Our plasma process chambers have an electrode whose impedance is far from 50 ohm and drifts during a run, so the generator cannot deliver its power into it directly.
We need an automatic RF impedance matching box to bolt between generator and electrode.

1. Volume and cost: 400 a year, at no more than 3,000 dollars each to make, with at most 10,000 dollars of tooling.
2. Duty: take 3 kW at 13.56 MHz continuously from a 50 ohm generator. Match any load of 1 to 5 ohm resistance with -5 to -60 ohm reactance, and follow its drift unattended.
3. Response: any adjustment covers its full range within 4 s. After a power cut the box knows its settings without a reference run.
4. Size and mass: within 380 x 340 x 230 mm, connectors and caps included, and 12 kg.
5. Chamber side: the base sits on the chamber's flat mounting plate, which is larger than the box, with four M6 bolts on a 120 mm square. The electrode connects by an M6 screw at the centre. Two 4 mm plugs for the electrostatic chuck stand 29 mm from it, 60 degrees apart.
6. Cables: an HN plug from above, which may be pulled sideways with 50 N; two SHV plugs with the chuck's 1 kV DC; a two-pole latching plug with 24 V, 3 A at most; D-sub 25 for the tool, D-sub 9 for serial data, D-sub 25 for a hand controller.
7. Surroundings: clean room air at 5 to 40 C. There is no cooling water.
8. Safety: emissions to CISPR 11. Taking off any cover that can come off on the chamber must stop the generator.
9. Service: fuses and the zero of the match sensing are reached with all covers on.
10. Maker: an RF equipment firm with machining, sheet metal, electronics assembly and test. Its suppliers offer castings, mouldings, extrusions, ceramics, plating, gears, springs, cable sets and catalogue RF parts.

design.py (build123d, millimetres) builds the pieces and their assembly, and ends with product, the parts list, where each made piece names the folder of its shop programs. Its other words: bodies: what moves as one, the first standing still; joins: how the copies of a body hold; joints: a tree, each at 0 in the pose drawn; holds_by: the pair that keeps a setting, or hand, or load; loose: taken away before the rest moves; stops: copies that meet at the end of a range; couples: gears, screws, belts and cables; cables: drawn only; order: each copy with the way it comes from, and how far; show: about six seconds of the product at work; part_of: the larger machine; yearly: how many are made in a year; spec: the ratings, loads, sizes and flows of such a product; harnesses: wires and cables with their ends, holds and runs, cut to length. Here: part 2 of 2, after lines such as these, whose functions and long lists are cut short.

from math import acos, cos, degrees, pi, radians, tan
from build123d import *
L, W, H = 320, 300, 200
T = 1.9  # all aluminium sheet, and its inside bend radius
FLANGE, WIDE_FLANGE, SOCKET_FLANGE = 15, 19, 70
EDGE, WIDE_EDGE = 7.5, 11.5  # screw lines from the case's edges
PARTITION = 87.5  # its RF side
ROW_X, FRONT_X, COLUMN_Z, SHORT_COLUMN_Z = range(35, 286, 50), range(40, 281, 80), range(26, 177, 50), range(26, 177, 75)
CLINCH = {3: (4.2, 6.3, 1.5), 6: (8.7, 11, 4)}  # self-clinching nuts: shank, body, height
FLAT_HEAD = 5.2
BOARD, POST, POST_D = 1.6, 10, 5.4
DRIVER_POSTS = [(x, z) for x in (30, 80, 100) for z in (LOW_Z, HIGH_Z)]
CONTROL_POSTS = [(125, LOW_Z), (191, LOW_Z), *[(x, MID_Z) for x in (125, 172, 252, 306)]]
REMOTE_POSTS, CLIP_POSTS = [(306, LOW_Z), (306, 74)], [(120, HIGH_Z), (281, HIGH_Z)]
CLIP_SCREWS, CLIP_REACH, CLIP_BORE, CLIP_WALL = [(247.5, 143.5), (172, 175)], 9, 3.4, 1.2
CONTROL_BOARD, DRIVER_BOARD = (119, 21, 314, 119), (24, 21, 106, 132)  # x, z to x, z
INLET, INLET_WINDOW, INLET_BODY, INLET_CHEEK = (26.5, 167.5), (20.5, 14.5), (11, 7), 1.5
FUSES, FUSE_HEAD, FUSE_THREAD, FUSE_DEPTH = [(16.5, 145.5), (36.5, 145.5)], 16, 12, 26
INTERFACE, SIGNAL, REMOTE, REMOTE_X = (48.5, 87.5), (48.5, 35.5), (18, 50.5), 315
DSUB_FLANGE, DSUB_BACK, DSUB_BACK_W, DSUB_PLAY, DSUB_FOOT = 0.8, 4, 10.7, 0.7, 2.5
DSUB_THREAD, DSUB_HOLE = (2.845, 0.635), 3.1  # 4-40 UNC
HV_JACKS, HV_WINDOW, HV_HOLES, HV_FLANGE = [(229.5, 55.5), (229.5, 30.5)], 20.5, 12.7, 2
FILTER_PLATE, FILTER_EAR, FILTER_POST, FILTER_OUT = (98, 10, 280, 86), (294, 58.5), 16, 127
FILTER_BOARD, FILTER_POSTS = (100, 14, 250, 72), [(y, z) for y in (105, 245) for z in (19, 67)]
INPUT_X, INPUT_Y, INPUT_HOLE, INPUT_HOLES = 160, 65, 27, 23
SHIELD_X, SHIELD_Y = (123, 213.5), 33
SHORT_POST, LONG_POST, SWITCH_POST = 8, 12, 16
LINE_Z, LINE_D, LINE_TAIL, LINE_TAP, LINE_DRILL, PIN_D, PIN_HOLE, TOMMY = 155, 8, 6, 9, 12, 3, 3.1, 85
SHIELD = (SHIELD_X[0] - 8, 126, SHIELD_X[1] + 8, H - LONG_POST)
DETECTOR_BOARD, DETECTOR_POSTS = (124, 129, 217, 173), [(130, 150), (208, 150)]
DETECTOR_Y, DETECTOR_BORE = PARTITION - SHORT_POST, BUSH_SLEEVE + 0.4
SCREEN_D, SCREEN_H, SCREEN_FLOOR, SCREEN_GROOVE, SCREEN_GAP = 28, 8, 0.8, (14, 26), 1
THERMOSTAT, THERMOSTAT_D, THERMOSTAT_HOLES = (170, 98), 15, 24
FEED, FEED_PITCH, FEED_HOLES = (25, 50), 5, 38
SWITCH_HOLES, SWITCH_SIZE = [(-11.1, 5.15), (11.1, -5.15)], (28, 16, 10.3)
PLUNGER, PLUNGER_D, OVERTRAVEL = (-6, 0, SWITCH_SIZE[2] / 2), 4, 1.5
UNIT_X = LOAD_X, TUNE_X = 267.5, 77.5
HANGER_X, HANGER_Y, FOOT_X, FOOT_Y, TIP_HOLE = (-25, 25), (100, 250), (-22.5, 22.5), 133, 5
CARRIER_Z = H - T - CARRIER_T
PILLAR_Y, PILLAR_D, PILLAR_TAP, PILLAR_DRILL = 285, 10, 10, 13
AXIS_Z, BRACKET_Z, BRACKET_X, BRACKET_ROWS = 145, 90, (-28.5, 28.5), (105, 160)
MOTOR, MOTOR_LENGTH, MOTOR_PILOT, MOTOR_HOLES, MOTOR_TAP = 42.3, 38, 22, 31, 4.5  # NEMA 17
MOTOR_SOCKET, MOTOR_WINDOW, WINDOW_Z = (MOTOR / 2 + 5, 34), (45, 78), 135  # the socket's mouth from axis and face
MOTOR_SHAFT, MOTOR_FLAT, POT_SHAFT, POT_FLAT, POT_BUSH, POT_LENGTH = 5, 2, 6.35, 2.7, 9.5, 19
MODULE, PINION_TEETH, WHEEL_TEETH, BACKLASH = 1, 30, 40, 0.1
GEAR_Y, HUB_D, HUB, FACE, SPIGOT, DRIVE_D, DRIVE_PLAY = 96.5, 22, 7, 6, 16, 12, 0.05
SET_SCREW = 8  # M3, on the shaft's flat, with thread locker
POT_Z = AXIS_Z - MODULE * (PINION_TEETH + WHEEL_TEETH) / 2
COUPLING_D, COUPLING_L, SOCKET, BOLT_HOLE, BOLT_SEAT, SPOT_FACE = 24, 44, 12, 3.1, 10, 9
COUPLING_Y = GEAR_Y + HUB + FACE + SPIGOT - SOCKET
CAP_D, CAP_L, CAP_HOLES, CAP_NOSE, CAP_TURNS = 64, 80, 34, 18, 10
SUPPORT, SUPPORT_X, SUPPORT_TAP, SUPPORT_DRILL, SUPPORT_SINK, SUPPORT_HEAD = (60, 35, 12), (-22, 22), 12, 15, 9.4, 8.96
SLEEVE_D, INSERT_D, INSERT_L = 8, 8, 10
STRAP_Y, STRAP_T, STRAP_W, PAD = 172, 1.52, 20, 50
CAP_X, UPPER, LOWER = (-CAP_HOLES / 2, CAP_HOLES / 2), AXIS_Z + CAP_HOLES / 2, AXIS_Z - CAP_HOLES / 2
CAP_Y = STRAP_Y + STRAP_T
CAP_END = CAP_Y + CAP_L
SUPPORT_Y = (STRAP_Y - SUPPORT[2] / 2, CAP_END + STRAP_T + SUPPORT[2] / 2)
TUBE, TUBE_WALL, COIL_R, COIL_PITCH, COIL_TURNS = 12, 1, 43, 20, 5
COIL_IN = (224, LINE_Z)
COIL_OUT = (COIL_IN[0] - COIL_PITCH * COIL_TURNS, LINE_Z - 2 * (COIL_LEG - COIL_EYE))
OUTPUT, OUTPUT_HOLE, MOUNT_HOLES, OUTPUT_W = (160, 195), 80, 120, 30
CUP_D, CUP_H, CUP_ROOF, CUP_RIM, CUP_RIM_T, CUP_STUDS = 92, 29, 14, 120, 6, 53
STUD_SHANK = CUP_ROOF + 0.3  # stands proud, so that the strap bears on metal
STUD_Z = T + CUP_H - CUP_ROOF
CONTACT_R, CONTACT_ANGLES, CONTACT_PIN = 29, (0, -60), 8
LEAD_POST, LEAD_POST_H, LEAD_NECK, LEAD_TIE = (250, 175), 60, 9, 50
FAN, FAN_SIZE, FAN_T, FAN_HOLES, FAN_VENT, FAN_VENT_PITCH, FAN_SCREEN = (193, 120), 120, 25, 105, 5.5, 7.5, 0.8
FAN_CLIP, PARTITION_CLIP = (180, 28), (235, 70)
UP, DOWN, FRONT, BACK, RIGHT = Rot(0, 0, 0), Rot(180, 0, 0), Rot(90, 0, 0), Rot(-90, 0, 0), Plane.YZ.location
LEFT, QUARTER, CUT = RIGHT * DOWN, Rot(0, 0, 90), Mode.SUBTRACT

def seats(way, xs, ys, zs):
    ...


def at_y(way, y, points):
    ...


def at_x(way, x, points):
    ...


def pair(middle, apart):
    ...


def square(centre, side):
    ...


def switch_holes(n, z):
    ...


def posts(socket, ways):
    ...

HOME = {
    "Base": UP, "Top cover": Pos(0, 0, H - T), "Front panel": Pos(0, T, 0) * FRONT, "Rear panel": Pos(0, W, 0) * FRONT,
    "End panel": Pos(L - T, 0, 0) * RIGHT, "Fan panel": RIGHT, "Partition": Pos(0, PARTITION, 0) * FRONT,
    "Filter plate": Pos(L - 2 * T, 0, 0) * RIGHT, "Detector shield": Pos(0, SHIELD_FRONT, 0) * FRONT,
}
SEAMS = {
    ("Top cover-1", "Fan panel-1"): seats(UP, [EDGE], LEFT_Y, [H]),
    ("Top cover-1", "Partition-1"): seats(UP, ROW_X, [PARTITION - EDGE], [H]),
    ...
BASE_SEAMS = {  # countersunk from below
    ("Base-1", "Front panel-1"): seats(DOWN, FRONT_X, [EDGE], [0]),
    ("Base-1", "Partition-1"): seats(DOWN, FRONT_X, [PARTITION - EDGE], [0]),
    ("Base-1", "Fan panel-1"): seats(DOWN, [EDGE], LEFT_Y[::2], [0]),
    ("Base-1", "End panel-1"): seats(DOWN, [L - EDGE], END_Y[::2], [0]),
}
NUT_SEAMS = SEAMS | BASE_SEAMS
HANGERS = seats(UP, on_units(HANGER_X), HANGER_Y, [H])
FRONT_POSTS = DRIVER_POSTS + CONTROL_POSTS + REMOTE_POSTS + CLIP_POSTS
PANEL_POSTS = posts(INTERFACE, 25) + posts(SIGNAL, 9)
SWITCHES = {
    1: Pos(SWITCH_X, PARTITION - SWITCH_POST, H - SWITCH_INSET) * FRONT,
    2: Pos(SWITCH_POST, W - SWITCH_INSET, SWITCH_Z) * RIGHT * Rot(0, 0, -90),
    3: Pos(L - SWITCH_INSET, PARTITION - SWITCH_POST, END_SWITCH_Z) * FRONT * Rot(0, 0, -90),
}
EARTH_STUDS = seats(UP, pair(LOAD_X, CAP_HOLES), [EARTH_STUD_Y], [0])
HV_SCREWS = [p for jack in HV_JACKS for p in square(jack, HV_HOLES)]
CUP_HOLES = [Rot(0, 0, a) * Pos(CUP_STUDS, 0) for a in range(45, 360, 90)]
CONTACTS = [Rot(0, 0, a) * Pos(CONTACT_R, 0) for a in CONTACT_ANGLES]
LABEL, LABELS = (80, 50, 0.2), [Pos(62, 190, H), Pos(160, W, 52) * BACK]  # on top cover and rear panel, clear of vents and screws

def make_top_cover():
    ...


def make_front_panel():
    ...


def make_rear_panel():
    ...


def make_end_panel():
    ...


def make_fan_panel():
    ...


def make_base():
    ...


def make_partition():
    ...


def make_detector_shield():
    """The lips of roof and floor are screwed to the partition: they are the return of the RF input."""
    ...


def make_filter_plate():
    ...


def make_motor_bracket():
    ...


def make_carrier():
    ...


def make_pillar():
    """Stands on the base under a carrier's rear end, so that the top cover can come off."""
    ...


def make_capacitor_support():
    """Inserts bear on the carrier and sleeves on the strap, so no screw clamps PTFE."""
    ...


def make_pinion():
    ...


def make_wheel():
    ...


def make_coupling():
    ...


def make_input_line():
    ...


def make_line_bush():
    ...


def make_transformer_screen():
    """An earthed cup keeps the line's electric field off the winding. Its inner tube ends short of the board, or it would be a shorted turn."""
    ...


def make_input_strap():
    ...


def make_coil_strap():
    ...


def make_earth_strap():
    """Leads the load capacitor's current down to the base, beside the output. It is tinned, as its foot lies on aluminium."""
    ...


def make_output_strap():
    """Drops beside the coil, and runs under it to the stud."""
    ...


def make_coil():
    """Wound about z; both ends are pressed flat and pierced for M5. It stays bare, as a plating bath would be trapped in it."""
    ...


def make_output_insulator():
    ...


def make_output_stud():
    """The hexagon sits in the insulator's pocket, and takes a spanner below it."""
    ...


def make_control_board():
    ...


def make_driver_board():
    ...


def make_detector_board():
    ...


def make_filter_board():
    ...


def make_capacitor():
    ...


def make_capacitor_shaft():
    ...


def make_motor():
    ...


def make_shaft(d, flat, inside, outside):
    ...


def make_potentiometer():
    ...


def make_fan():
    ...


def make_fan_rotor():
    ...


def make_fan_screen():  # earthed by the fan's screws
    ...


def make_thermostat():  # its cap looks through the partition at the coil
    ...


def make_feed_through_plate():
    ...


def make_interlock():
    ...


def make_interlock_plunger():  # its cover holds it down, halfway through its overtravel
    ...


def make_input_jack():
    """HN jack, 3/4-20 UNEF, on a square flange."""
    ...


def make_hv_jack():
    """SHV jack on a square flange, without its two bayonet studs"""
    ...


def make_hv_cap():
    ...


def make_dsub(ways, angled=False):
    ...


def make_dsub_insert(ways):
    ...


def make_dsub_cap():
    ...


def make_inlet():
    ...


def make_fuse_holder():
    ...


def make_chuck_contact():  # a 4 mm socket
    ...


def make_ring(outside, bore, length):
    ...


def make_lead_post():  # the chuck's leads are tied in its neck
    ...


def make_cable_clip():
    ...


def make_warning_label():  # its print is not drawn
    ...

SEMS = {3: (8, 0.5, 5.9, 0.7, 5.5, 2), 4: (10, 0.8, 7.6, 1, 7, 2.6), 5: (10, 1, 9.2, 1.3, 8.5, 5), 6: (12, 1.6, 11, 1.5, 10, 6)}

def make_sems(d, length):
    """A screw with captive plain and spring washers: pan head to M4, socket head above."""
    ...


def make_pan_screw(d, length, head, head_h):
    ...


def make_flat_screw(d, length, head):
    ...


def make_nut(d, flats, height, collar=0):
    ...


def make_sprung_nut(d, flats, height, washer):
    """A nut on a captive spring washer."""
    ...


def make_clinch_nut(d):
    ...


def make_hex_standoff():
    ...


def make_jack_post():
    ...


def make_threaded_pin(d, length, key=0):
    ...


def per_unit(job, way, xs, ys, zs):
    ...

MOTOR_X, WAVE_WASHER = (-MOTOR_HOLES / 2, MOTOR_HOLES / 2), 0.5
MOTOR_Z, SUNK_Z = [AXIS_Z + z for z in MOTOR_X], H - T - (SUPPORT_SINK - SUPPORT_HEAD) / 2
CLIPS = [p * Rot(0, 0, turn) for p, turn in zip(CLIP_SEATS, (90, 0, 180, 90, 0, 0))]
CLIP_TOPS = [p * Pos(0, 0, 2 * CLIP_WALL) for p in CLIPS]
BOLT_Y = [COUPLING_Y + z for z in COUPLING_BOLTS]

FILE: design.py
SMALL = {
    "Screw M3x8": {
        **SEAMS,
        "shield roof": seats(UP, SHIELD_X, [SHIELD_Y], [H]),
        "detector": at_y(FRONT, DETECTOR_Y - BOARD, DETECTOR_POSTS),
        "boards": at_y(BACK, POST + BOARD, DRIVER_POSTS + CONTROL_POSTS) + CLIP_TOPS[2:4],
        "filter": at_x(LEFT, L - T - FILTER_POST - BOARD, FILTER_POSTS)},
    "Motor washer": per_unit("motor", BACK, MOTOR_X, [PARTITION + T], MOTOR_Z),
    "Motor screw": per_unit("motor", BACK, MOTOR_X, [PARTITION + T + WAVE_WASHER], MOTOR_Z),
    "Screw M3x12": {"remote": at_y(BACK, POST + BOARD + DSUB_FOOT, REMOTE_POSTS), **per_unit("foot", DOWN, FOOT_X, [FOOT_Y], [CARRIER_Z - T])},
    "Screw M4x10": {
        "hangers": HANGERS, "line": at_y(BACK, CAP_Y, [(INPUT_X, LINE_Z)]),
        "clips": at_y(FRONT, 0, CLIP_SCREWS), "fan": at_x(LEFT, 0, [FAN_CLIP]), "partition": at_y(BACK, PARTITION, [PARTITION_CLIP])},
    "Screw M5x12": {
        **per_unit("front", FRONT, CAP_X, [STRAP_Y], [LOWER]), **per_unit("rear", BACK, CAP_X, [CAP_END + STRAP_T], [LOWER]),
        "coil": at_y(FRONT, STRAP_Y, [COIL_IN, COIL_OUT])},
    "Screw M5x25": {
        **per_unit("front", FRONT, CAP_X, [STRAP_Y - SUPPORT[2]], [UPPER]),
        **per_unit("rear", BACK, CAP_X, [CAP_END + STRAP_T + SUPPORT[2]], [UPPER])},
    "Screw M6x14": {"output": [Pos(*OUTPUT, STUD_Z + STUD_SHANK + STRAP_T)]},
    "Base screw": BASE_SEAMS | per_unit("pillar", DOWN, [0], [PILLAR_Y], [0]),
    "Support screw": per_unit("supports", UP, SUPPORT_X, SUPPORT_Y, [SUNK_Z]) | per_unit("pillar", UP, [0], [PILLAR_Y], [SUNK_Z]),
    "Support insert": per_unit("supports", UP, SUPPORT_X, SUPPORT_Y, [CARRIER_Z - INSERT_L]),
    "Support sleeve": per_unit("front", FRONT, CAP_X, [STRAP_Y], [UPPER]) | per_unit("rear", BACK, CAP_X, [CAP_END + STRAP_T], [UPPER]),
    "Fan screw": {"fan": at_x(LEFT, 0, square(FAN, FAN_HOLES))},
    "Switch screw": {n: switch_holes(n, SWITCH_SIZE[2]) for n in SWITCHES},
    "Jack screw": {"filter": at_x(RIGHT, L - T + HV_FLANGE, HV_SCREWS)},
    "Coupling bolt": per_unit("coupling", RIGHT, [BOLT_SEAT], BOLT_Y, [AXIS_Z]),
    "Set screw": {**per_unit("pinion", RIGHT, [MOTOR_FLAT + SET_SCREW], [GEAR_Y + HUB / 2], [AXIS_Z]),
                  **per_unit("wheel", RIGHT, [POT_FLAT + SET_SCREW], [GEAR_Y + HUB / 2], [POT_Z])},
    "Jack nut": {"filter": at_x(LEFT, L - 2 * T, HV_SCREWS)},
    "Post nut": {"sockets": at_x(LEFT, L - 2 * T, PANEL_POSTS)},
    "Nut M4": {"clips": CLIP_TOPS[:2], "fan": CLIP_TOPS[4:5], "partition": CLIP_TOPS[5:]},
    "Lock nut M3": per_unit("coupling", LEFT, [-BOLT_SEAT], BOLT_Y, [AXIS_Z]),
    "Lock nut M4": {
        "fan": at_x(RIGHT, T + FAN_T + FAN_SCREEN, square(FAN, FAN_HOLES)),
        "output": [Pos(*OUTPUT, T + CUP_RIM_T + 0.8) * p for p in CUP_HOLES]},
    "Washer M4": {"output": [Pos(*OUTPUT, T + CUP_RIM_T) * p for p in CUP_HOLES]},
    "Nut M5": {"coil": at_y(BACK, CAP_Y + 2 * TUBE_WALL, [COIL_IN, COIL_OUT]), "earth": [p * Pos(0, 0, T + STRAP_T) for p in EARTH_STUDS]},
    "Potentiometer nut": per_unit("pot", BACK, [0], [PARTITION + T], [POT_Z]),
    "Fuse holder nut": {"fuses": at_x(LEFT * QUARTER, L - 2 * T, FUSES)},
    "Jack post": {"sockets": at_x(RIGHT, L - T + DSUB_FLANGE, PANEL_POSTS), "remote": at_x(RIGHT, REMOTE_X + DSUB_FLANGE, posts(REMOTE, 25))},
    "Cable clip": {"clips": CLIPS[:4], "fan": CLIPS[4:5], "partition": CLIPS[5:]},
    "Chuck contact": {"output": [Pos(*OUTPUT, STUD_Z) * p * DOWN for p in CONTACTS]},
}
# Parts that are pressed into a sheet; the job ends with that sheet.
PRESSED = {
    "Clinch nut M3": {seam: [p * Pos(0, 0, -2 * T) * DOWN for p in row] for seam, row in NUT_SEAMS.items()},
    "Clinch nut M6": {("chamber", "Base-1"): [Pos(*p, T) for p in square(OUTPUT, MOUNT_HOLES)]},
    "Clinch stud": {("output", "Base-1"): [Pos(*OUTPUT) * p for p in CUP_HOLES] + [Pos(*LEAD_POST)]},
    "Earth stud": {("earth", "Base-1"): EARTH_STUDS},
    "Hex standoff": {("boards", "Front panel-1"): at_y(FRONT, 0, FRONT_POSTS)},
    "Board standoff": {("detector", "Partition-1"): at_y(FRONT, PARTITION, DETECTOR_POSTS)},
    "Filter standoff": {("filter", "Filter plate-1"): at_x(LEFT, L - T, FILTER_POSTS)},
    "Shield standoff": {("roof", "Detector shield-1"): seats(UP, SHIELD_X, [SHIELD_Y], [SHIELD[3] - T])},
    "Switch standoff": {(n, wall): switch_holes(n, -SWITCH_POST) for n, wall in zip(SWITCHES, ("Partition-1", "Fan panel-1", "Partition-1"))},
}
SMALL |= PRESSED


def placed(name, shape):
    return [p * shape for row in SMALL[name].values() for p in row]


if __name__ == "__main__":
    axes = [Pos(x, 0, AXIS_Z) * BACK for x in UNIT_X]
    pots = [Pos(x, 0, POT_Z) * BACK for x in UNIT_X]
    interface, signal = at_x(RIGHT * QUARTER, L - T, [INTERFACE, SIGNAL])
    remote = Pos(REMOTE_X, *REMOTE) * RIGHT * QUARTER
    screen = Pos(INPUT_X, DETECTOR_Y - BOARD - SCREEN_H, LINE_Z) * BACK

    def each(places, shape, z=0):
        return [p * Pos(0, 0, z) * shape for p in places]

    assembly = Compound(children=[
        HOME["Base"] * make_base(),  # Base-1
        HOME["Top cover"] * make_top_cover(),  # Top cover-1
        HOME["Front panel"] * make_front_panel(),  # Front panel-1
        HOME["Rear panel"] * make_rear_panel(),  # Rear panel-1
        HOME["End panel"] * make_end_panel(),  # End panel-1
        HOME["Fan panel"] * make_fan_panel(),  # Fan panel-1
        HOME["Partition"] * make_partition(),  # Partition-1
        HOME["Detector shield"] * make_detector_shield(),  # Detector shield-1
        HOME["Filter plate"] * make_filter_plate(),  # Filter plate-1
        *each(seats(FRONT, UNIT_X, [PARTITION + T], [AXIS_Z]), make_motor_bracket()),  # Motor bracket
        *each(seats(UP, UNIT_X, [0], [CARRIER_Z]), make_carrier()),  # Carrier
        *each(seats(UP, UNIT_X, [PILLAR_Y], [T]), make_pillar()),  # Pillar
        *each(seats(UP, UNIT_X, SUPPORT_Y, [CARRIER_Z]), make_capacitor_support()),  # Capacitor support
        *each(axes, make_pinion(), GEAR_Y),  # Pinion
        *each(pots, make_wheel(), GEAR_Y),  # Wheel
        *each(axes, make_coupling(), COUPLING_Y),  # Coupling
        Pos(INPUT_X, INPUT_Y, LINE_Z) * BACK * make_input_line(),  # Input line-1
        Pos(INPUT_X, DETECTOR_Y, LINE_Z) * BACK * make_line_bush(),  # Line bush-1
        screen * make_transformer_screen(),  # Transformer screen-1
        Pos(LOAD_X, CAP_Y, AXIS_Z) * FRONT * make_input_strap(),  # Input strap-1
        Pos(TUNE_X, CAP_Y, AXIS_Z) * FRONT * make_coil_strap(),  # Coil strap-1
        Pos(LOAD_X, CAP_END + STRAP_T, AXIS_Z) * FRONT * make_earth_strap(),  # Earth strap-1
        Pos(TUNE_X, CAP_END + STRAP_T, AXIS_Z) * FRONT * make_output_strap(),  # Output strap-1
        Pos(COIL_IN[0], CAP_Y + TUBE_WALL + COIL_R, (COIL_IN[1] + COIL_OUT[1]) / 2) * LEFT * Rot(0, 0, 180) * make_coil(),  # Coil-1
        Pos(*OUTPUT, T) * make_output_insulator(),  # Output insulator-1
        Pos(*OUTPUT, STUD_Z) * QUARTER * make_output_stud(),  # Output stud-1
        Pos(CONTROL_BOARD[0], POST, CONTROL_BOARD[1]) * BACK * make_control_board(),  # Control board-1
        Pos(DRIVER_BOARD[0], POST, DRIVER_BOARD[1]) * BACK * make_driver_board(),  # Driver board-1
        Pos(DETECTOR_BOARD[0], DETECTOR_Y, DETECTOR_BOARD[1]) * FRONT * make_detector_board(),  # Detector board-1
        Pos(L - T - FILTER_POST, *FILTER_BOARD[:2]) * LEFT * make_filter_board(),  # Filter board-1
        screen * Pos(0, 0, SCREEN_FLOOR) * make_ring(25, SCREEN_GROOVE[0] + 0.2, 5),  # Current transformer-1
        Pos(LOAD_X, CAP_Y, AXIS_Z) * BACK * make_capacitor(),  # Load capacitor-1
        Pos(TUNE_X, CAP_Y, AXIS_Z) * BACK * make_capacitor(),  # Tune capacitor-1
        Pos(LOAD_X, CAP_Y, AXIS_Z) * BACK * make_capacitor_shaft(),  # Load capacitor shaft-1
        Pos(TUNE_X, CAP_Y, AXIS_Z) * BACK * make_capacitor_shaft(),  # Tune capacitor shaft-1
        *each(axes, make_motor(), PARTITION),  # Motor
        *each(axes, make_shaft(MOTOR_SHAFT, MOTOR_FLAT, 30, 24), PARTITION),  # Motor shaft
        *each(pots, make_potentiometer(), PARTITION),  # Potentiometer
        *each(pots, make_shaft(POT_SHAFT, POT_FLAT, 10, 20.5), PARTITION),  # Potentiometer shaft
        Pos(T + FAN_T, *FAN) * LEFT * make_fan(),  # Fan-1
        Pos(T + FAN_T, *FAN) * LEFT * make_fan_rotor(),  # Fan rotor-1
        Pos(T + FAN_T, *FAN) * RIGHT * make_fan_screen(),  # Fan screen-1
        *each(SWITCHES.values(), make_interlock()),  # Interlock switch
        *each(SWITCHES.values(), make_interlock_plunger()),  # Interlock plunger
        Pos(THERMOSTAT[0], PARTITION - T, THERMOSTAT[1]) * FRONT * make_thermostat(),  # Thermostat-1
        Pos(FEED[0], PARTITION - T, FEED[1]) * FRONT * make_feed_through_plate(),  # Feed-through plate-1
        Pos(*LEAD_POST, T) * make_lead_post(),  # Lead post-1
        Pos(INPUT_X, INPUT_Y, SHIELD[3]) * make_input_jack(),  # RF input jack-1
        *each(at_x(RIGHT, L - T, HV_JACKS), make_hv_jack()),  # HV jack
        *each(at_x(RIGHT, L - T, HV_JACKS), make_hv_cap()),  # HV dust cap
        interface * make_dsub(25),  # Interface socket-1
        interface * make_dsub_insert(25),  # Interface insert-1
        signal * make_dsub(9),  # Signal socket-1
        signal * make_dsub_insert(9),  # Signal insert-1
        remote * make_dsub(25, angled=True),  # Remote socket-1
        remote * make_dsub_insert(25),  # Remote insert-1
        remote * make_dsub_cap(),  # Remote dust cap-1
        Pos(L - T, *INLET) * RIGHT * make_inlet(),  # DC inlet-1
        *each(at_x(RIGHT, L - T, FUSES), make_fuse_holder()),  # Fuse holder
        *placed("Chuck contact", make_chuck_contact()),  # Chuck contact
        *placed("Cable clip", make_cable_clip()),  # Cable clip
        *each(LABELS, make_warning_label()),  # Warning label
        *placed("Screw M3x8", make_sems(3, 8)),  # Screw M3x8
        *placed("Screw M3x12", make_sems(3, 12)),  # Screw M3x12
        *placed("Screw M4x10", make_sems(4, 10)),  # Screw M4x10
        *placed("Screw M5x12", make_sems(5, 12)),  # Screw M5x12
        *placed("Screw M5x25", make_sems(5, 25)),  # Screw M5x25
        *placed("Screw M6x14", make_sems(6, 14)),  # Screw M6x14
        *placed("Base screw", make_flat_screw(3, 6, FLAT_HEAD)),  # Base screw
        *placed("Support screw", make_flat_screw(4, 16, SUPPORT_HEAD)),  # Support screw
        *placed("Support insert", make_ring(INSERT_D, 4, INSERT_L)),  # Support insert
        *placed("Support sleeve", make_ring(SLEEVE_D, 5.3, SUPPORT[2])),  # Support sleeve
        *placed("Motor screw", make_pan_screw(3, 6, 5.6, 2.4)),  # Motor screw
        *placed("Motor washer", make_ring(7, 3.2, WAVE_WASHER)),  # Motor washer
        *placed("Fan screw", make_pan_screw(4, 35, 8, 3.1)),  # Fan screw
        *placed("Switch screw", make_pan_screw(3, 16, 5.6, 2.4)),  # Switch screw
        *placed("Jack screw", make_pan_screw(2.5, 8, 5, 2.1)),  # Jack screw
        *placed("Coupling bolt", make_pan_screw(3, 25, 5.6, 2.4)),  # Coupling bolt
        *placed("Set screw", make_threaded_pin(3, SET_SCREW, key=1.5)),  # Set screw
        *placed("Jack nut", make_nut(2.5, 5, 2)),  # Jack nut
        *placed("Lock nut M3", make_nut(3, 5.5, 2.4, collar=4)),  # Lock nut M3
        *placed("Lock nut M4", make_nut(4, 7, 3.2, collar=5)),  # Lock nut M4
        *placed("Post nut", make_sprung_nut(DSUB_THREAD[0], 4.75, 3, 4.7)),  # Post nut
        *placed("Nut M4", make_nut(4, 7, 3.2)),  # Nut M4
        *placed("Nut M5", make_sprung_nut(5, 8, 5, 12)),  # Nut M5
        *placed("Washer M4", make_ring(9, 4.3, 0.8)),  # Washer M4
        *placed("Potentiometer nut", make_nut(POT_BUSH, 13, 2.4)),  # Potentiometer nut
        *placed("Fuse holder nut", make_nut(FUSE_THREAD, 14, 3)),  # Fuse holder nut
        *placed("Jack post", make_jack_post()),  # Jack post
        *placed("Clinch nut M3", make_clinch_nut(3)),  # Clinch nut M3
        *placed("Clinch nut M6", make_clinch_nut(6)),  # Clinch nut M6
        *placed("Clinch stud", make_threaded_pin(4, 15)),  # Clinch stud
        *placed("Earth stud", make_threaded_pin(5, 12)),  # Earth stud
        *placed("Hex standoff", make_hex_standoff()),  # Hex standoff
        *placed("Board standoff", make_ring(CLINCH[3][0], 3, SHORT_POST)),  # Board standoff
        *placed("Filter standoff", make_ring(CLINCH[3][0], 3, FILTER_POST)),  # Filter standoff
        *placed("Shield standoff", make_ring(CLINCH[3][0], 3, LONG_POST)),  # Shield standoff
        *placed("Switch standoff", make_ring(CLINCH[3][0], 3, SWITCH_POST)),  # Switch standoff
    ])


# ---- Order of assembly ----

PX, MX, PY, MY, PZ, MZ = [1, 0, 0], [-1, 0, 0], [0, 1, 0], [0, -1, 0], [0, 0, 1], [0, 0, -1]
UNITS = {1: "load", 2: "tune"}


def copies(name, job):
    jobs = [key for key, row in SMALL[name].items() for _ in row]
    return [f"{name}-{k}" for k, key in enumerate(jobs, 1) if key == job]


def put(names, way=None, travel=30):
    return {"put": names.split(", ")} | ({"from": way, "travel": travel} if way else {})


def fit(name, job, travel=12, *way_out):
    """Small parts come along their own axis."""
    return {"put": copies(name, job), "path": [[travel * round(v) for v in SMALL[name][job][0].z_axis.direction], *way_out]}


def group(name, *steps):
    return {"group": name, "steps": list(steps)}


def clinched(copy, *way_out):
    """A sheet with all that is pressed into it."""
    return [put(copy), *[fit(name, job, *((3, *way_out) if "nut" in name else ())) for name in PRESSED for job in PRESSED[name] if job[1] == copy]]


def screwed(piece, *others):
    """The seams between a sheet and those that stand already."""
    pairs = [{f"{piece}-1", other if "-" in other else f"{other}-1"} for other in others]
    return [fit("Screw M3x8" if seam in SEAMS else "Base screw", seam) for seam in NUT_SEAMS if set(seam) in pairs]


def clipped(job):
    return [fit(name, job) for name in ("Cable clip", "Screw M4x10", "Nut M4")]


def interlock(n, way):
    return [put(f"Interlock switch-{n}, Interlock plunger-{n}", way), fit("Switch screw", n, 20)]


def capacitor_end(job, strap, support, way):
    return [put(strap, way), fit("Screw M5x12", job), put(f"Capacitor support-{support}", way), fit("Support sleeve", job, 15), fit("Screw M5x25", job, 25)]


def tuning_unit(n, front_strap, rear_strap):
    """Built on the bench, lowered into the case, and pushed forward through the partition."""
    unit, capacitor = UNITS[n], f"{UNITS[n].title()} capacitor"
    return [
        group(f"{unit} drive", *clinched(f"Motor bracket-{n}"), put(f"Motor-{n}, Motor shaft-{n}", MY), fit("Motor washer", ("motor", n)), fit("Motor screw", ("motor", n)),
              put(f"Potentiometer-{n}, Potentiometer shaft-{n}", MY), fit("Potentiometer nut", ("pot", n), 25),
              put(f"Pinion-{n}", PY), fit("Set screw", ("pinion", n)), put(f"Wheel-{n}", PY), fit("Set screw", ("wheel", n)), put(f"Coupling-{n}", PY)),
        group(f"{unit} unit", put(f"{capacitor}-1, {capacitor} shaft-1"),
              *capacitor_end(("front", n), front_strap, 2 * n - 1, MY), *capacitor_end(("rear", n), rear_strap, 2 * n, PY),
              fit("Support insert", ("supports", n)), put(f"Carrier-{n}", PZ), fit("Support screw", ("supports", n), 20),
              put(f"@{unit} drive", MY, 70), fit("Screw M3x12", ("foot", n)), fit("Coupling bolt", ("coupling", n), 30), fit("Lock nut M3", ("coupling", n))),
        {"put": [f"@{unit} unit"], "path": [[0, MOTOR_LENGTH + 0.5, 0], [0, 0, H]]}, *screwed("Partition", f"Motor bracket-{n}"),
        {"put": [f"Pillar-{n}"], "path": [[L / 2 - UNIT_X[n - 1], 0, 0], [0, 0, H]]}, fit("Base screw", ("pillar", n)), fit("Support screw", ("pillar", n), 20)]


ORDER = [
    *clinched("Base-1"),
    group("output", put("Output insulator-1"), put("Output stud-1", MZ), fit("Chuck contact", "output", 35)),
    put("@output", PZ), fit("Washer M4", "output"), fit("Lock nut M4", "output"), put("Lead post-1", PZ),
    group("fan", *clinched("Fan panel-1"), put("Fan-1, Fan rotor-1", PX), put("Fan screen-1", PX), fit("Fan screw", "fan", 40), fit("Lock nut M4", "fan"),
          *interlock(2, PX), *clipped("fan")),
    put("@fan", MX, 40), *screwed("Fan panel", "Base"),
    group("detector", put("Transformer screen-1"), put("Current transformer-1", PY), put("Detector board-1", PY)),
    group("partition", *clinched("Partition-1"), put("Line bush-1", MY), put("@detector", MY), fit("Screw M3x8", "detector"),
          put("Thermostat-1, Feed-through plate-1", MY), *screwed("Partition", "Thermostat-1", "Feed-through plate-1"),
          *interlock(1, MY), *interlock(3, MY), *clipped("partition")),
    put("@partition", PX, 20), *screwed("Partition", "Base", "Fan panel"),
    *tuning_unit(1, "Input strap-1", "Earth strap-1"), fit("Nut M5", "earth"),
    *tuning_unit(2, "Coil strap-1", "Output strap-1"), fit("Screw M6x14", "output"),
    group("input", *clinched("Detector shield-1", [0, 0, -15], [0, 50, 0]), put("RF input jack-1", PZ, 40), *screwed("RF input jack", "Detector shield"),
          {"put": ["Input line-1"], "path": [[0, 0, -10], [0, 40, 0]]}),
    put("@input", MY, 160), fit("Screw M3x8", ("Partition-1", "Detector shield-1"), 220), fit("Screw M4x10", "line"),
    {"put": ["Coil-1"], "path": [[-1.5, 12, 0], [0, 0, 150]]}, {"put": copies("Screw M5x12", "coil"), "path": [[0, -14, 0], [0, 0, 150]]},
    fit("Nut M5", "coil", 8),
    group("control board", put("Control board-1"), put("Remote socket-1, Remote insert-1", PY)),
    group("front", *clinched("Front panel-1"), put("DC inlet-1", MX), put("Fuse holder-1, Fuse holder-2", PX, 40), fit("Fuse holder nut", "fuses", 35),
          put("Interface socket-1, Interface insert-1", PX), put("Signal socket-1, Signal insert-1", PX), fit("Jack post", "sockets"), fit("Post nut", "sockets"),
          {"put": ["@control board"], "path": [[-10, 0, 0], [0, 80, 0]]}, put("Driver board-1", PY), fit("Cable clip", "clips"),
          fit("Screw M3x8", "boards"), fit("Screw M3x12", "remote"), fit("Jack post", "remote"), fit("Screw M4x10", "clips"), fit("Nut M4", "clips")),
    put("@front", MY, 80), *screwed("Front panel", "Base", "Fan panel"),
    group("filter", *clinched("Filter plate-1"), put("HV jack-1, HV jack-2", PX), fit("Jack screw", "filter"), fit("Jack nut", "filter"),
          put("Filter board-1", MX), fit("Screw M3x8", "filter")),
    group("end", *clinched("End panel-1"), put("@filter", MX), *screwed("End panel", "Filter plate")),
    put("@end", PX, 60), *screwed("End panel", "Base", "Partition", "Front panel"),
    group("top", *clinched("Top cover-1"), put("Warning label-1", PZ)), put("@top", PZ), *screwed("Top cover", "Fan panel", "Partition", "Front panel", "End panel"),
    fit("Screw M4x10", "hangers"), fit("Screw M3x8", "shield roof"),
    group("rear", *clinched("Rear panel-1"), put("Warning label-2", PY)), put("@rear", PY), *screwed("Rear panel", "Base", "Fan panel", "Top cover", "End panel"),
    put("HV dust cap-1, HV dust cap-2, Remote dust cap-1", PX),
]

# ---- Wiring ----

NETS = {  # from pin 1 on
    "supply": "+24V GND", "drivers": "+24V GND LA1 LA2 LB1 LB2 TA1 TA2 TB1 TB2", "motor": "MA_P MA_N MB_P MB_N",
    "load position": "+5V LOAD_POS GND", "tune position": "+5V TUNE_POS GND", "detector": "VOLTS AMPS LEAD LAG GND",
    "serial": "TXD RXD GND", "interface": "RUN PRESET COMMON MATCHED LOCK1 LOCK6", "interlocks": "LOCK1 LOCK4", "feed-through": "+24V GND FAN_OK LOCK4 LOCK5",
}
COLOURS = "red black yellow blue white green orange violet grey brown".split()


def header(board, ref):
    return {"board": f"{board} board-1", "ref": ref}


def terminal(copy, by, at, out, row=PX, pitch=1.6):
    return {"on": copy, "by": by, "at": at, "out": out, "row": row, "pitch": pitch}


def clip(n):
    eye = CLIPS[n - 1] * Pos(0, CLIP_REACH, CLIP_BORE / 2 + CLIP_WALL)
    return {f"clip{n}": {"by": f"Cable clip-{n}", "at": eye.position, "along": eye.x_axis.direction}}


def harness(name, nets, wire, amps, first, way, last, after="Coil-1", holds=None, **dress):
    """Pin to pin between two ends; the way lists free lengths, points and clips."""
    return {"name": name, "after": after, "ends": {"a": first, "b": last}, "holds": holds or {}, "runs": [{"via": ["a", *way, "b"], **dress}],
            "wires": [[net, f"a.{k}", f"b.{k}", f"{wire} {COLOURS[k - 1]}", amps if k < 3 or "_" in net else 0.01] for k, net in enumerate(nets.split(), 1)]}


def motor_socket(n):
    """Plugged from above, once the front panel is on."""
    return terminal(f"Motor-{n}", "JST PH 4", [UNIT_X[n - 1], PARTITION - MOTOR_SOCKET[1], AXIS_Z + MOTOR_SOCKET[0]], PZ, PX, 2) | {"after": "@front"}


def pot_lugs(n):
    return terminal(f"Potentiometer-{n}", "solder", [UNIT_X[n - 1], PARTITION - POT_LENGTH - 4, POT_Z], MY, PX, 5)


def dsub_cups(copy, socket):
    return terminal(copy, "solder", [L - T - DSUB_BACK, *socket], MX, PZ, 2.77)


def switch_lugs(n):
    lugs = SWITCHES[n] * Pos(5, -SWITCH_SIZE[1] / 2 - 5, SWITCH_SIZE[2] / 2)
    return terminal(f"Interlock switch-{n}", "solder", lugs.position, -lugs.y_axis.direction, lugs.x_axis.direction, 6)


def feed_pins(first, last, out):
    """Pins of the feed-through plate, counted from the top."""
    at = [FEED[0], PARTITION - 1.5 * T + out[1] * (8 - T / 2), FEED[1] + FEED_PITCH * (3 - (first + last) / 2)]
    return terminal("Feed-through plate-1", "solder", at, out, MZ, FEED_PITCH)

def chuck_lead(n, pole, way):
    """Soldered to its contact while the base is bare, tied to the post, and pushed onto the filter's tab as the end panel goes on."""
    pin = terminal(f"Chuck contact-{n}", "solder", CONTACTS[n - 1].position + (*OUTPUT, T + CUP_H + CONTACT_PIN), PX, PY)
    tie = {"tie": "Lead post-1", "at": [pair(LEAD_POST[0], LEAD_NECK + 2)[n % 2], LEAD_POST[1], T + LEAD_TIE], "along": PZ}
    tab = header("Filter", f"J{n + 2}") | {"by": "spade 2.8"}
    return harness(f"Chuck {pole}", f"CHUCK{n}", "AWG20 PTFE 6000 V", 0.01, pin, way, tab, "Lead post-1", {"post": tie})


# The front panel is wired before it goes on. Leads from the case are long enough to be plugged with the panel 100 mm off.
ON_BENCH = copies("Nut M4", "clips")[-1]
HARNESSES = [
    {"name": "Supply", "after": ON_BENCH, "holds": clip(4) | {"fork": {"at": [262, 24, 152], "along": MX}},
     "ends": {"inlet": terminal("DC inlet-1", "lead", [L - T - 11, *INLET], MX, PY, 4.5), "board": header("Control", "J1"),
              **{f"fuse{n}": terminal(f"Fuse holder-{n}", "solder", [L - T - FUSE_DEPTH - 5, *at], MX, PZ, 7) for n, at in enumerate(FUSES, 1)}},
     "runs": [["inlet", 50, "fork"], ["fuse1", 30, "fork"], ["fuse2", 30, "fork"], ["fork", 40, [256, 18, 142], "clip4", 55, [270, 34, 105], "board"]],
     "wires": [["DC+", "inlet.1", "fuse1.2", "AWG20 red", 3], ["DC-", "inlet.2", "fuse2.2", "AWG20 black", 3],
               ["+24V", "fuse1.1", "board.1", "AWG20 red", 3], ["GND", "fuse2.1", "board.2", "AWG20 black", 3]]},
    harness("Drivers", NETS["drivers"], "AWG22", 1.5, header("Control", "J2"), [80, [110, 48, 63]], header("Driver", "J1"), ON_BENCH),
    harness("Interface", NETS["interface"], "AWG24", 0.01, dsub_cups("Interface socket-1", INTERFACE), [80, [282, 46, 70]], header("Control", "J7"), ON_BENCH),
    harness("Serial", NETS["serial"], "AWG24", 0.01, dsub_cups("Signal socket-1", SIGNAL), [75, [280, 46, 32]], header("Control", "J6"), ON_BENCH),
    harness("Load motor", NETS["motor"].replace("M", "L"), "AWG24", 1.2, motor_socket(1),
            [135, [245, 45, 184], [234, 28, 140], [238, 14, 125], "clip1", 85, [222, 6, 166], "clip2", 65, "clip3", 75, [85, 36, 122]],
            header("Driver", "J2"), ON_BENCH, clip(1) | clip(2) | clip(3)),
    harness("Tune motor", NETS["motor"].replace("M", "T"), "AWG24", 1.2, motor_socket(2), [130, [50, 48, 180], [42, 42, 125]], header("Driver", "J3"), ON_BENCH),
    harness("Load position", NETS["load position"], "AWG24", 0.01, pot_lugs(1), [165, [228, 50, 42]], header("Control", "J4") | {"keyed": "red housing"}, cover="twisted"),
    harness("Tune position", NETS["tune position"], "AWG24", 0.01, pot_lugs(2), [170, [90, 56, 88], [150, 58, 62]], header("Control", "J3"), cover="twisted"),
    harness("Detector", NETS["detector"], "AWG24", 0.01, header("Detector", "J1"), [175, [204, 66, 50], [192, 44, 42]], header("Control", "J5"), cover="twisted"),
    {"name": "Interlocks", "after": "Coil-1", "holds": clip(6) | {"fork": {"at": [280, 70, 80], "along": MX}},
     "ends": {"board": header("Control", "J8"), "top": switch_lugs(1), "end": switch_lugs(3),
              "heat": terminal("Thermostat-1", "solder", [THERMOSTAT[0], PARTITION - T - 15, THERMOSTAT[1]], MY, PX, 8)},
     "runs": [["board", 160, [280, 42, 90], [236, 42, 82], [240, 62, 84], "fork"], ["top", 105, [302, 72, 100], "fork"],
              ["end", 60, [268, 66, 60], "fork"], ["fork", 52, "clip6", 85, [180, 58, 88], "heat"]],
     "wires": [[f"LOCK{n}", *ends, "AWG24 yellow", 0.1] for n, ends in
               enumerate([("board.1", "top.1"), ("top.2", "end.1"), ("end.2", "heat.1"), ("heat.2", "board.2")], 1)]},
    harness("Feed-through", NETS["feed-through"], "AWG24", 0.2, feed_pins(1, 5, MY), [210, [45, 55, 20], [150, 66, 18]], header("Control", "J11"), cover="twisted"),
    harness("Fan", "+24V GND FAN_OK", "AWG24", 0.2, terminal("Fan-1", "lead", [20, FAN[0] - FAN_SIZE / 2, 72], MY, MZ), [48], feed_pins(1, 3, PY), "@partition"),
    harness("Rear interlock", "LOCK4 LOCK5", "AWG24", 0.1, switch_lugs(2), [88, "clip5", 93], feed_pins(4, 5, PY), "@partition", clip(5), cover="twisted"),
    chuck_lead(1, "minus", [84, [220, 191, 35], [248, 179, 32], "post", 115, [256, 160, 72], [245, 128, 58]]),
    chuck_lead(2, "plus", [82, [208, 171, 35], [236, 174, 33], "post", 125, [240, 160, 66], [245, 128, 36]]),
]

# ---- Bill of materials ----


def made(material, finish, *names):
    return {name: {"folder": name.lower().replace(" ", "_"), "material": material, "finish": finish} for name in names}


def thread(d, pitch, z0, z1, male=True, at=(0, 0)):
    return {"male": male, "d": d, "pitch": pitch, "from": [*at, z0], "to": [*at, z1]}


def bought(what, material, finish, grams, *threads):
    return {"bought": what, "material": material, "finish": finish, "grams": grams, "threads": list(threads)}


def sems(d, length, pitch, grams):
    """M5 and M6 clamp the heavy RF current, which would heat magnetic steel."""
    head, *metal = ("cross recess pan head", "steel", "nickel") if d < 5 else ("socket head", "stainless steel 304", "stainless steel")
    return bought(f"{head} screw M{d}x{length} with captive spring and plain washers", *metal, grams,
                  thread(d, pitch, 0, SEMS[d][1] + SEMS[d][3] - length))


LOAD_CAP = "vacuum variable capacitor 150-1500 pF 3 kV 80 A, 10 turns between its own stops"
TUNE_CAP = "vacuum variable capacitor 50-500 pF 15 kV test, 9 kV working, 80 A, 10 turns between its own stops"
STEPPER, POT, BLOWER = "stepper motor NEMA 17, 1.2 A, 0.4 N m, 5 W", "10-turn potentiometer 10k", "fan 120 x 25, 24 V 5 W, with locked-rotor signal"
INTERLOCK = "microswitch with sprung plunger, 3 mm overtravel, normally open, 5 A"
CAP_THREADS = [thread(5, 0.8, z, z + 12, False, p) for p in square((0, 0), CAP_HOLES) for z in (0, CAP_L - 12)]
STANDARD = {
    "Support screw": "ISO10642 M4x16", "Fan screw": "ISO7045 M4x35", "Switch screw": "ISO7045 M3x16", "Jack screw": "ISO7045 M2.5x8",
    "Motor screw": "ISO7045 M3x6", "Motor washer": "DIN137 M3", "Lock nut M3": "ISO10511 M3", "Lock nut M4": "ISO10511 M4",
    "Coupling bolt": "ISO7045 M3x25", "Set screw": f"ISO4026 M3x{SET_SCREW}", "Nut M4": "ISO4032 M4", "Jack nut": "ISO4032 M2.5",
    "Washer M4": "ISO7089 M4", "Clinch nut M3": "CLINCH M3", "Clinch nut M6": "CLINCH M6", "Clinch stud": "STUD M4x15",
    "Board standoff": f"STANDOFF M3x{SHORT_POST}", "Shield standoff": f"STANDOFF M3x{LONG_POST}", "Switch standoff": f"STANDOFF M3x{SWITCH_POST}",
    "Filter standoff": f"STANDOFF M3x{FILTER_POST}",
}
DUST_CAPS = {
    "remote cap": ("Remote dust cap-1", "Remote socket-1", REMOTE),
    **{f"{pole} cap": (f"HV dust cap-{n}", f"HV jack-{n}", HV_JACKS[n - 1]) for n, pole in enumerate(("minus", "plus"), 1)},
}
TRAVEL, RATIO = 180 * CAP_TURNS, PINION_TEETH / WHEEL_TEETH

product = {
    "name": "Automatic RF impedance matching box",
    "yearly": 400,
    "part_of": "plasma process chamber",
    "pieces": {
        **made("aluminium 5052-H32", "brushed aluminium", *HOME, "Motor bracket"),
        **made("aluminium 6061-T6", "aluminium", "Carrier", "Pillar"),
        **made("PTFE", "white plastic", "Capacitor support", "Coupling", "Line bush", "Output insulator"),
        **made("brass C360", "brass", "Pinion", "Transformer screen"),
        **made("acetal (POM)", "white plastic", "Wheel"),
        **made("brass C360", "silver", "Input line", "Output stud"),
        **made("copper ETP", "silver", "Input strap", "Coil strap", "Output strap"),
        **made("copper ETP", "tin", "Earth strap"),
        **made("copper", "copper", "Coil"),
        **made("FR4", "green plastic", "Control board", "Driver board", "Detector board", "Filter board"),
        "Current transformer": bought("RF current transformer, 40 turns on a ferrite ring", "ferrite", "dark grey plastic", 9),
        "Load capacitor": bought(LOAD_CAP, "copper", "copper", 1300, *CAP_THREADS),  # both have an alumina wall between two ends
        "Load capacitor shaft": bought(LOAD_CAP, "stainless steel 304", "stainless steel", 35),
        "Tune capacitor": bought(TUNE_CAP, "copper", "copper", 1200, *CAP_THREADS),
        "Tune capacitor shaft": bought(TUNE_CAP, "stainless steel 304", "stainless steel", 35),
        "Motor": bought(STEPPER, "steel", "black paint", 280, *[thread(3, 0.5, 0, -MOTOR_TAP, False, p) for p in square((0, 0), MOTOR_HOLES)]),
        "Motor shaft": bought(STEPPER, "steel", "steel", 10),
        "Potentiometer": bought(POT, "PBT-GF30", "#1f4fa8 plastic", 18, thread(POT_BUSH, 0.794, 0, 8)),
        "Potentiometer shaft": bought(POT, "stainless steel 304", "stainless steel", 6),
        "Potentiometer nut": bought("panel nut 3/8-32", "brass", "nickel", 2, thread(POT_BUSH, 0.794, 0, 2.4, False)),
        "Fan": bought(BLOWER, "PBT-GF30", "black plastic", 130),
        "Fan rotor": bought(BLOWER, "PBT-GF30", "black plastic", 60),
        "Interlock switch": bought(INTERLOCK, "PBT-GF30", "black plastic", 7),
        "Interlock plunger": bought(INTERLOCK, "PBT-GF30", "red plastic", 0.3),
        "Fan screen": bought("EMC screen for a 120 mm fan", "stainless steel 304", "stainless steel", 35),
        "Thermostat": bought("bimetal thermostat KSD301, opens at 70 C", "bakelite", "black plastic", 5),
        "Feed-through plate": bought("bolt-in filter plate, five feed-through capacitors 4.7 nF 100 V 5 A", "brass", "nickel", 12),
        "Lead post": bought(f"steatite standoff insulator 12 x {LEAD_POST_H}, M4", "ceramic steatite", "white plastic", 17, thread(4, 0.7, 0, 15, False)),
        "Support sleeve": bought("spacer sleeve 8 x 5.3 x 12", "brass", "brass", 3),
        "Support insert": bought("screw-in thread insert M4, M8 outside, 10 long", "brass", "brass", 2.5,
                                 thread(INSERT_D, 1.25, 0, INSERT_L), thread(4, 0.7, 0, INSERT_L, False)),
        "RF input jack": bought("HN flange jack 50 ohm", "brass", "silver", 45, thread(19.05, 1.27, 7, 16.5)),
        "HV jack": bought("SHV flange jack 3.5 kV", "brass", "nickel", 12),
        "HV dust cap": bought("dust cap for SHV jack", "LDPE", "#eeeef0 plastic", 1),
        "Interface socket": bought("D-sub 25 socket, solder cups", "steel", "nickel", 9),
        "Interface insert": bought("D-sub 25 socket, solder cups", "PBT-GF30", "white plastic", 3),
        "Signal socket": bought("D-sub 9 socket, solder cups", "steel", "nickel", 5),
        "Signal insert": bought("D-sub 9 socket, solder cups", "PBT-GF30", "white plastic", 1),
        "Remote socket": bought("D-sub 25 socket, right angle", "steel", "nickel", 12,
                                *[thread(*DSUB_THREAD, DSUB_FLANGE, -4, False, p[::-1]) for p in posts((0, 0), 25)]),
        "Remote insert": bought("D-sub 25 socket, right angle", "PBT-GF30", "white plastic", 3),
        "Remote dust cap": bought("tethered dust cap for D-sub 25", "LDPE", "#c8c8cc plastic", 2),
        "DC inlet": bought("two-pole latching panel connector 10 A, with leads", "PA6", "white plastic", 3),
        "Fuse holder": bought("panel fuse holder with fuse 5.2 x 20, 3 A slow", "PBT-GF30", "black plastic", 8, thread(FUSE_THREAD, 1, 0, -10)),
        "Fuse holder nut": bought("panel nut M12x1", "brass", "nickel", 1.4, thread(FUSE_THREAD, 1, 0, 3, False)),
        "Chuck contact": bought("4 mm screw-in socket M6 with solder pin", "brass", "gold", 3, thread(6, 1, 0, -CUP_ROOF)),
        "Cable clip": bought("nylon P-clip 3.4", "PA6", "white plastic", 1),
        "Warning label": bought("self-adhesive label of coated nylon cloth 80 x 50, printed: HOT COIL, HIGH VOLTAGE. "
                                "Before opening, stop the generator, switch off the chuck supply and let the coil cool.", "PA6", "#f2c200 plastic", 1),
        "Screw M3x8": sems(3, 8, 0.5, 1), "Screw M3x12": sems(3, 12, 0.5, 1.2), "Screw M4x10": sems(4, 10, 0.7, 2.2),
        "Screw M5x12": sems(5, 12, 0.8, 4.5), "Screw M5x25": sems(5, 25, 0.8, 6), "Screw M6x14": sems(6, 14, 1, 7),
        "Base screw": bought("countersunk screw M3x6, small head", "steel", "nickel", 0.4, thread(3, 0.5, -1.1, -6)),
        "Jack post": bought("D-sub jack post 4-40 UNC", "brass", "nickel", 1, thread(*DSUB_THREAD, 0, -6.3), thread(*DSUB_THREAD, 5.5, 1, False)),
        "Post nut": bought("small nut 4-40 UNC with captive lock washer", "steel", "nickel", 0.3, thread(*DSUB_THREAD, 0, 3, False)),
        "Hex standoff": bought(f"self-clinching standoff M3x{POST}, hexagon head", "stainless steel 303", "stainless steel", 1.3, thread(3, 0.5, -POST, 0, False)),
        "Nut M5": bought("nut M5 with captive conical spring washer", "stainless steel 304", "stainless steel", 2, thread(5, 0.8, 0, 5, False)),
        "Earth stud": {"bought": "STUD M5x12", "material": "stainless steel 304", "finish": "stainless steel"},
        **{name: {"bought": size} for name, size in STANDARD.items()},
    },
    "bodies": {
        "case": [],
        **{f"{unit} drive": [f"Motor shaft-{n}", f"Pinion-{n}", f"Coupling-{n}", f"{unit.title()} capacitor shaft-1", *copies("Set screw", ("pinion", n)),
                             *copies("Coupling bolt", ("coupling", n)), *copies("Lock nut M3", ("coupling", n))] for n, unit in UNITS.items()},
        **{f"{unit} sensor": [f"Potentiometer shaft-{n}", f"Wheel-{n}", *copies("Set screw", ("wheel", n))] for n, unit in UNITS.items()},
        "fan rotor": ["Fan rotor-1"],
        **{f"plunger {n}": [f"Interlock plunger-{n}"] for n in SWITCHES},
        **{name: [cap] for name, (cap, _, _) in DUST_CAPS.items()},
    },
    "joins": [
        # Self-clinching: the press squeezes sheet into an undercut of the shank, which is drawn plain
        *[[copy, job[1], "press"] for name in PRESSED for job in PRESSED[name] for copy in copies(name, job)],
        ["Input line-1", "RF input jack-1", "solder"],
        ["Warning label-1", "Top cover-1", "glue"], ["Warning label-2", "Rear panel-1", "glue"],
        ["Transformer screen-1", "Detector board-1", "solder"],
        ["Current transformer-1", "Transformer screen-1", "glue"],  # the winding's two ends, soldered to the board at L1, are not drawn
        ["Remote socket-1", "Control board-1", "solder"], ["DC inlet-1", "Front panel-1", "snap"],
        ["Output stud-1", "Output insulator-1", "press"], *[[f"HV jack-{n}", "Filter board-1", "solder"] for n in (1, 2)],
    ],
    "joints": [
        *[{"name": unit, "type": "hinge", "on": "case", "moves": f"{unit} drive", "at": [x, PARTITION, AXIS_Z], "axis": PY, "range": [-TRAVEL, TRAVEL],
           "holds_by": [f"{unit.title()} capacitor-1", f"{unit.title()} capacitor shaft-1"]} for unit, x in zip(UNITS.values(), UNIT_X)],
        *[{"name": f"{unit} position", "type": "hinge", "on": "case", "moves": f"{unit} sensor", "at": [x, PARTITION, POT_Z], "axis": PY,
           "range": [-TRAVEL * RATIO, TRAVEL * RATIO]} for unit, x in zip(UNITS.values(), UNIT_X)],
        {"name": "fan", "type": "hinge", "on": "case", "moves": "fan rotor", "at": [T + FAN_T / 2, *FAN], "axis": MX},
        # With its cover off, a plunger springs out past 0 and opens the loop
        *[{"name": f"interlock {n}", "type": "slide", "on": "case", "moves": f"plunger {n}", "at": (p * Pos(PLUNGER)).position,
           "axis": -p.y_axis.direction, "range": [0, OVERTRAVEL]} for n, p in SWITCHES.items()],
        # The caps are moulded undersize, and are drawn stretched on their sockets
        *[{"name": name, "type": "slide", "on": "case", "moves": name, "at": [L, *at], "axis": PX, "range": [0, 20], "loose": True, "holds_by": [socket, cap]}
          for name, (cap, socket, at) in DUST_CAPS.items()],
    ],
    "stops": [{"joint": f"interlock {n}", "at": at, "between": [f"Interlock plunger-{n}", other]}
              for n, cover in zip(SWITCHES, ("Top cover-1", "Rear panel-1", "End panel-1")) for at, other in ((0, cover), (OVERTRAVEL, f"Interlock switch-{n}"))],
    "couples": [{"follows": f"{unit} position", "drive": unit, "ratio": -RATIO, "between": [f"Wheel-{n}", f"Pinion-{n}"]} for n, unit in UNITS.items()],
    "cables": [{"d": 1.4, "finish": "#eeeef0 plastic", "through": [  # the dust cap's tether
        ["remote cap", [L + 4, REMOTE[0] + 3, REMOTE[1] - 20], [0, 0.4, -1]], ["case", [L + 6, 42, 8], PY],
        ["case", [L + 1, SOCKET_FLANGE - EDGE, COLUMN_Z[0] - 3], [0, 0.3, 1]]]}],
    "harnesses": HARNESSES,
    "order": ORDER,
    "show": [
        {"move": {"load": -900, "tune": 1080, "fan": 1440}, "seconds": 2},
        {"move": {"load": 1080, "tune": -720, "fan": 3240}, "seconds": 2.5},
        {"move": {"load": 720, "tune": -450, "fan": 4320}, "seconds": 1.5},
    ],
    "spec": {
        "size": [None, None, 208], "grams": 10000, "volts": 24, "watts": 72, "range_c": [5, 40],  # the DC supply; 3 kW of RF pass besides
        "mates": [["RF input jack-1", "HN jack 3/4-20"], ["Output stud-1", "M6"], ["Base-1", f"holes {MOUNT_HOLES}"], ["Motor bracket-1", "NEMA 17 mount"],
                  ["Interface socket-1", "D-sub 25"], ["Remote socket-1", "D-sub 25"], ["Signal socket-1", "D-sub 9"],
                  ["HV jack-1", "SHV jack"], ["HV jack-2", "SHV jack"]],
        "work": [{"drive": unit, "by": "motor", "out": unit, "travel": 2 * TRAVEL, "newtons": 200, "rated": 400} for unit in UNITS.values()],
        "loads": [{"joint": unit, "newton_metres": 0.4} for unit in UNITS.values()]
                 + [{"on": "RF input jack-1", "newtons": 50, "way": PX, "at": [INPUT_X, INPUT_Y, H + 5]}],
    },
}
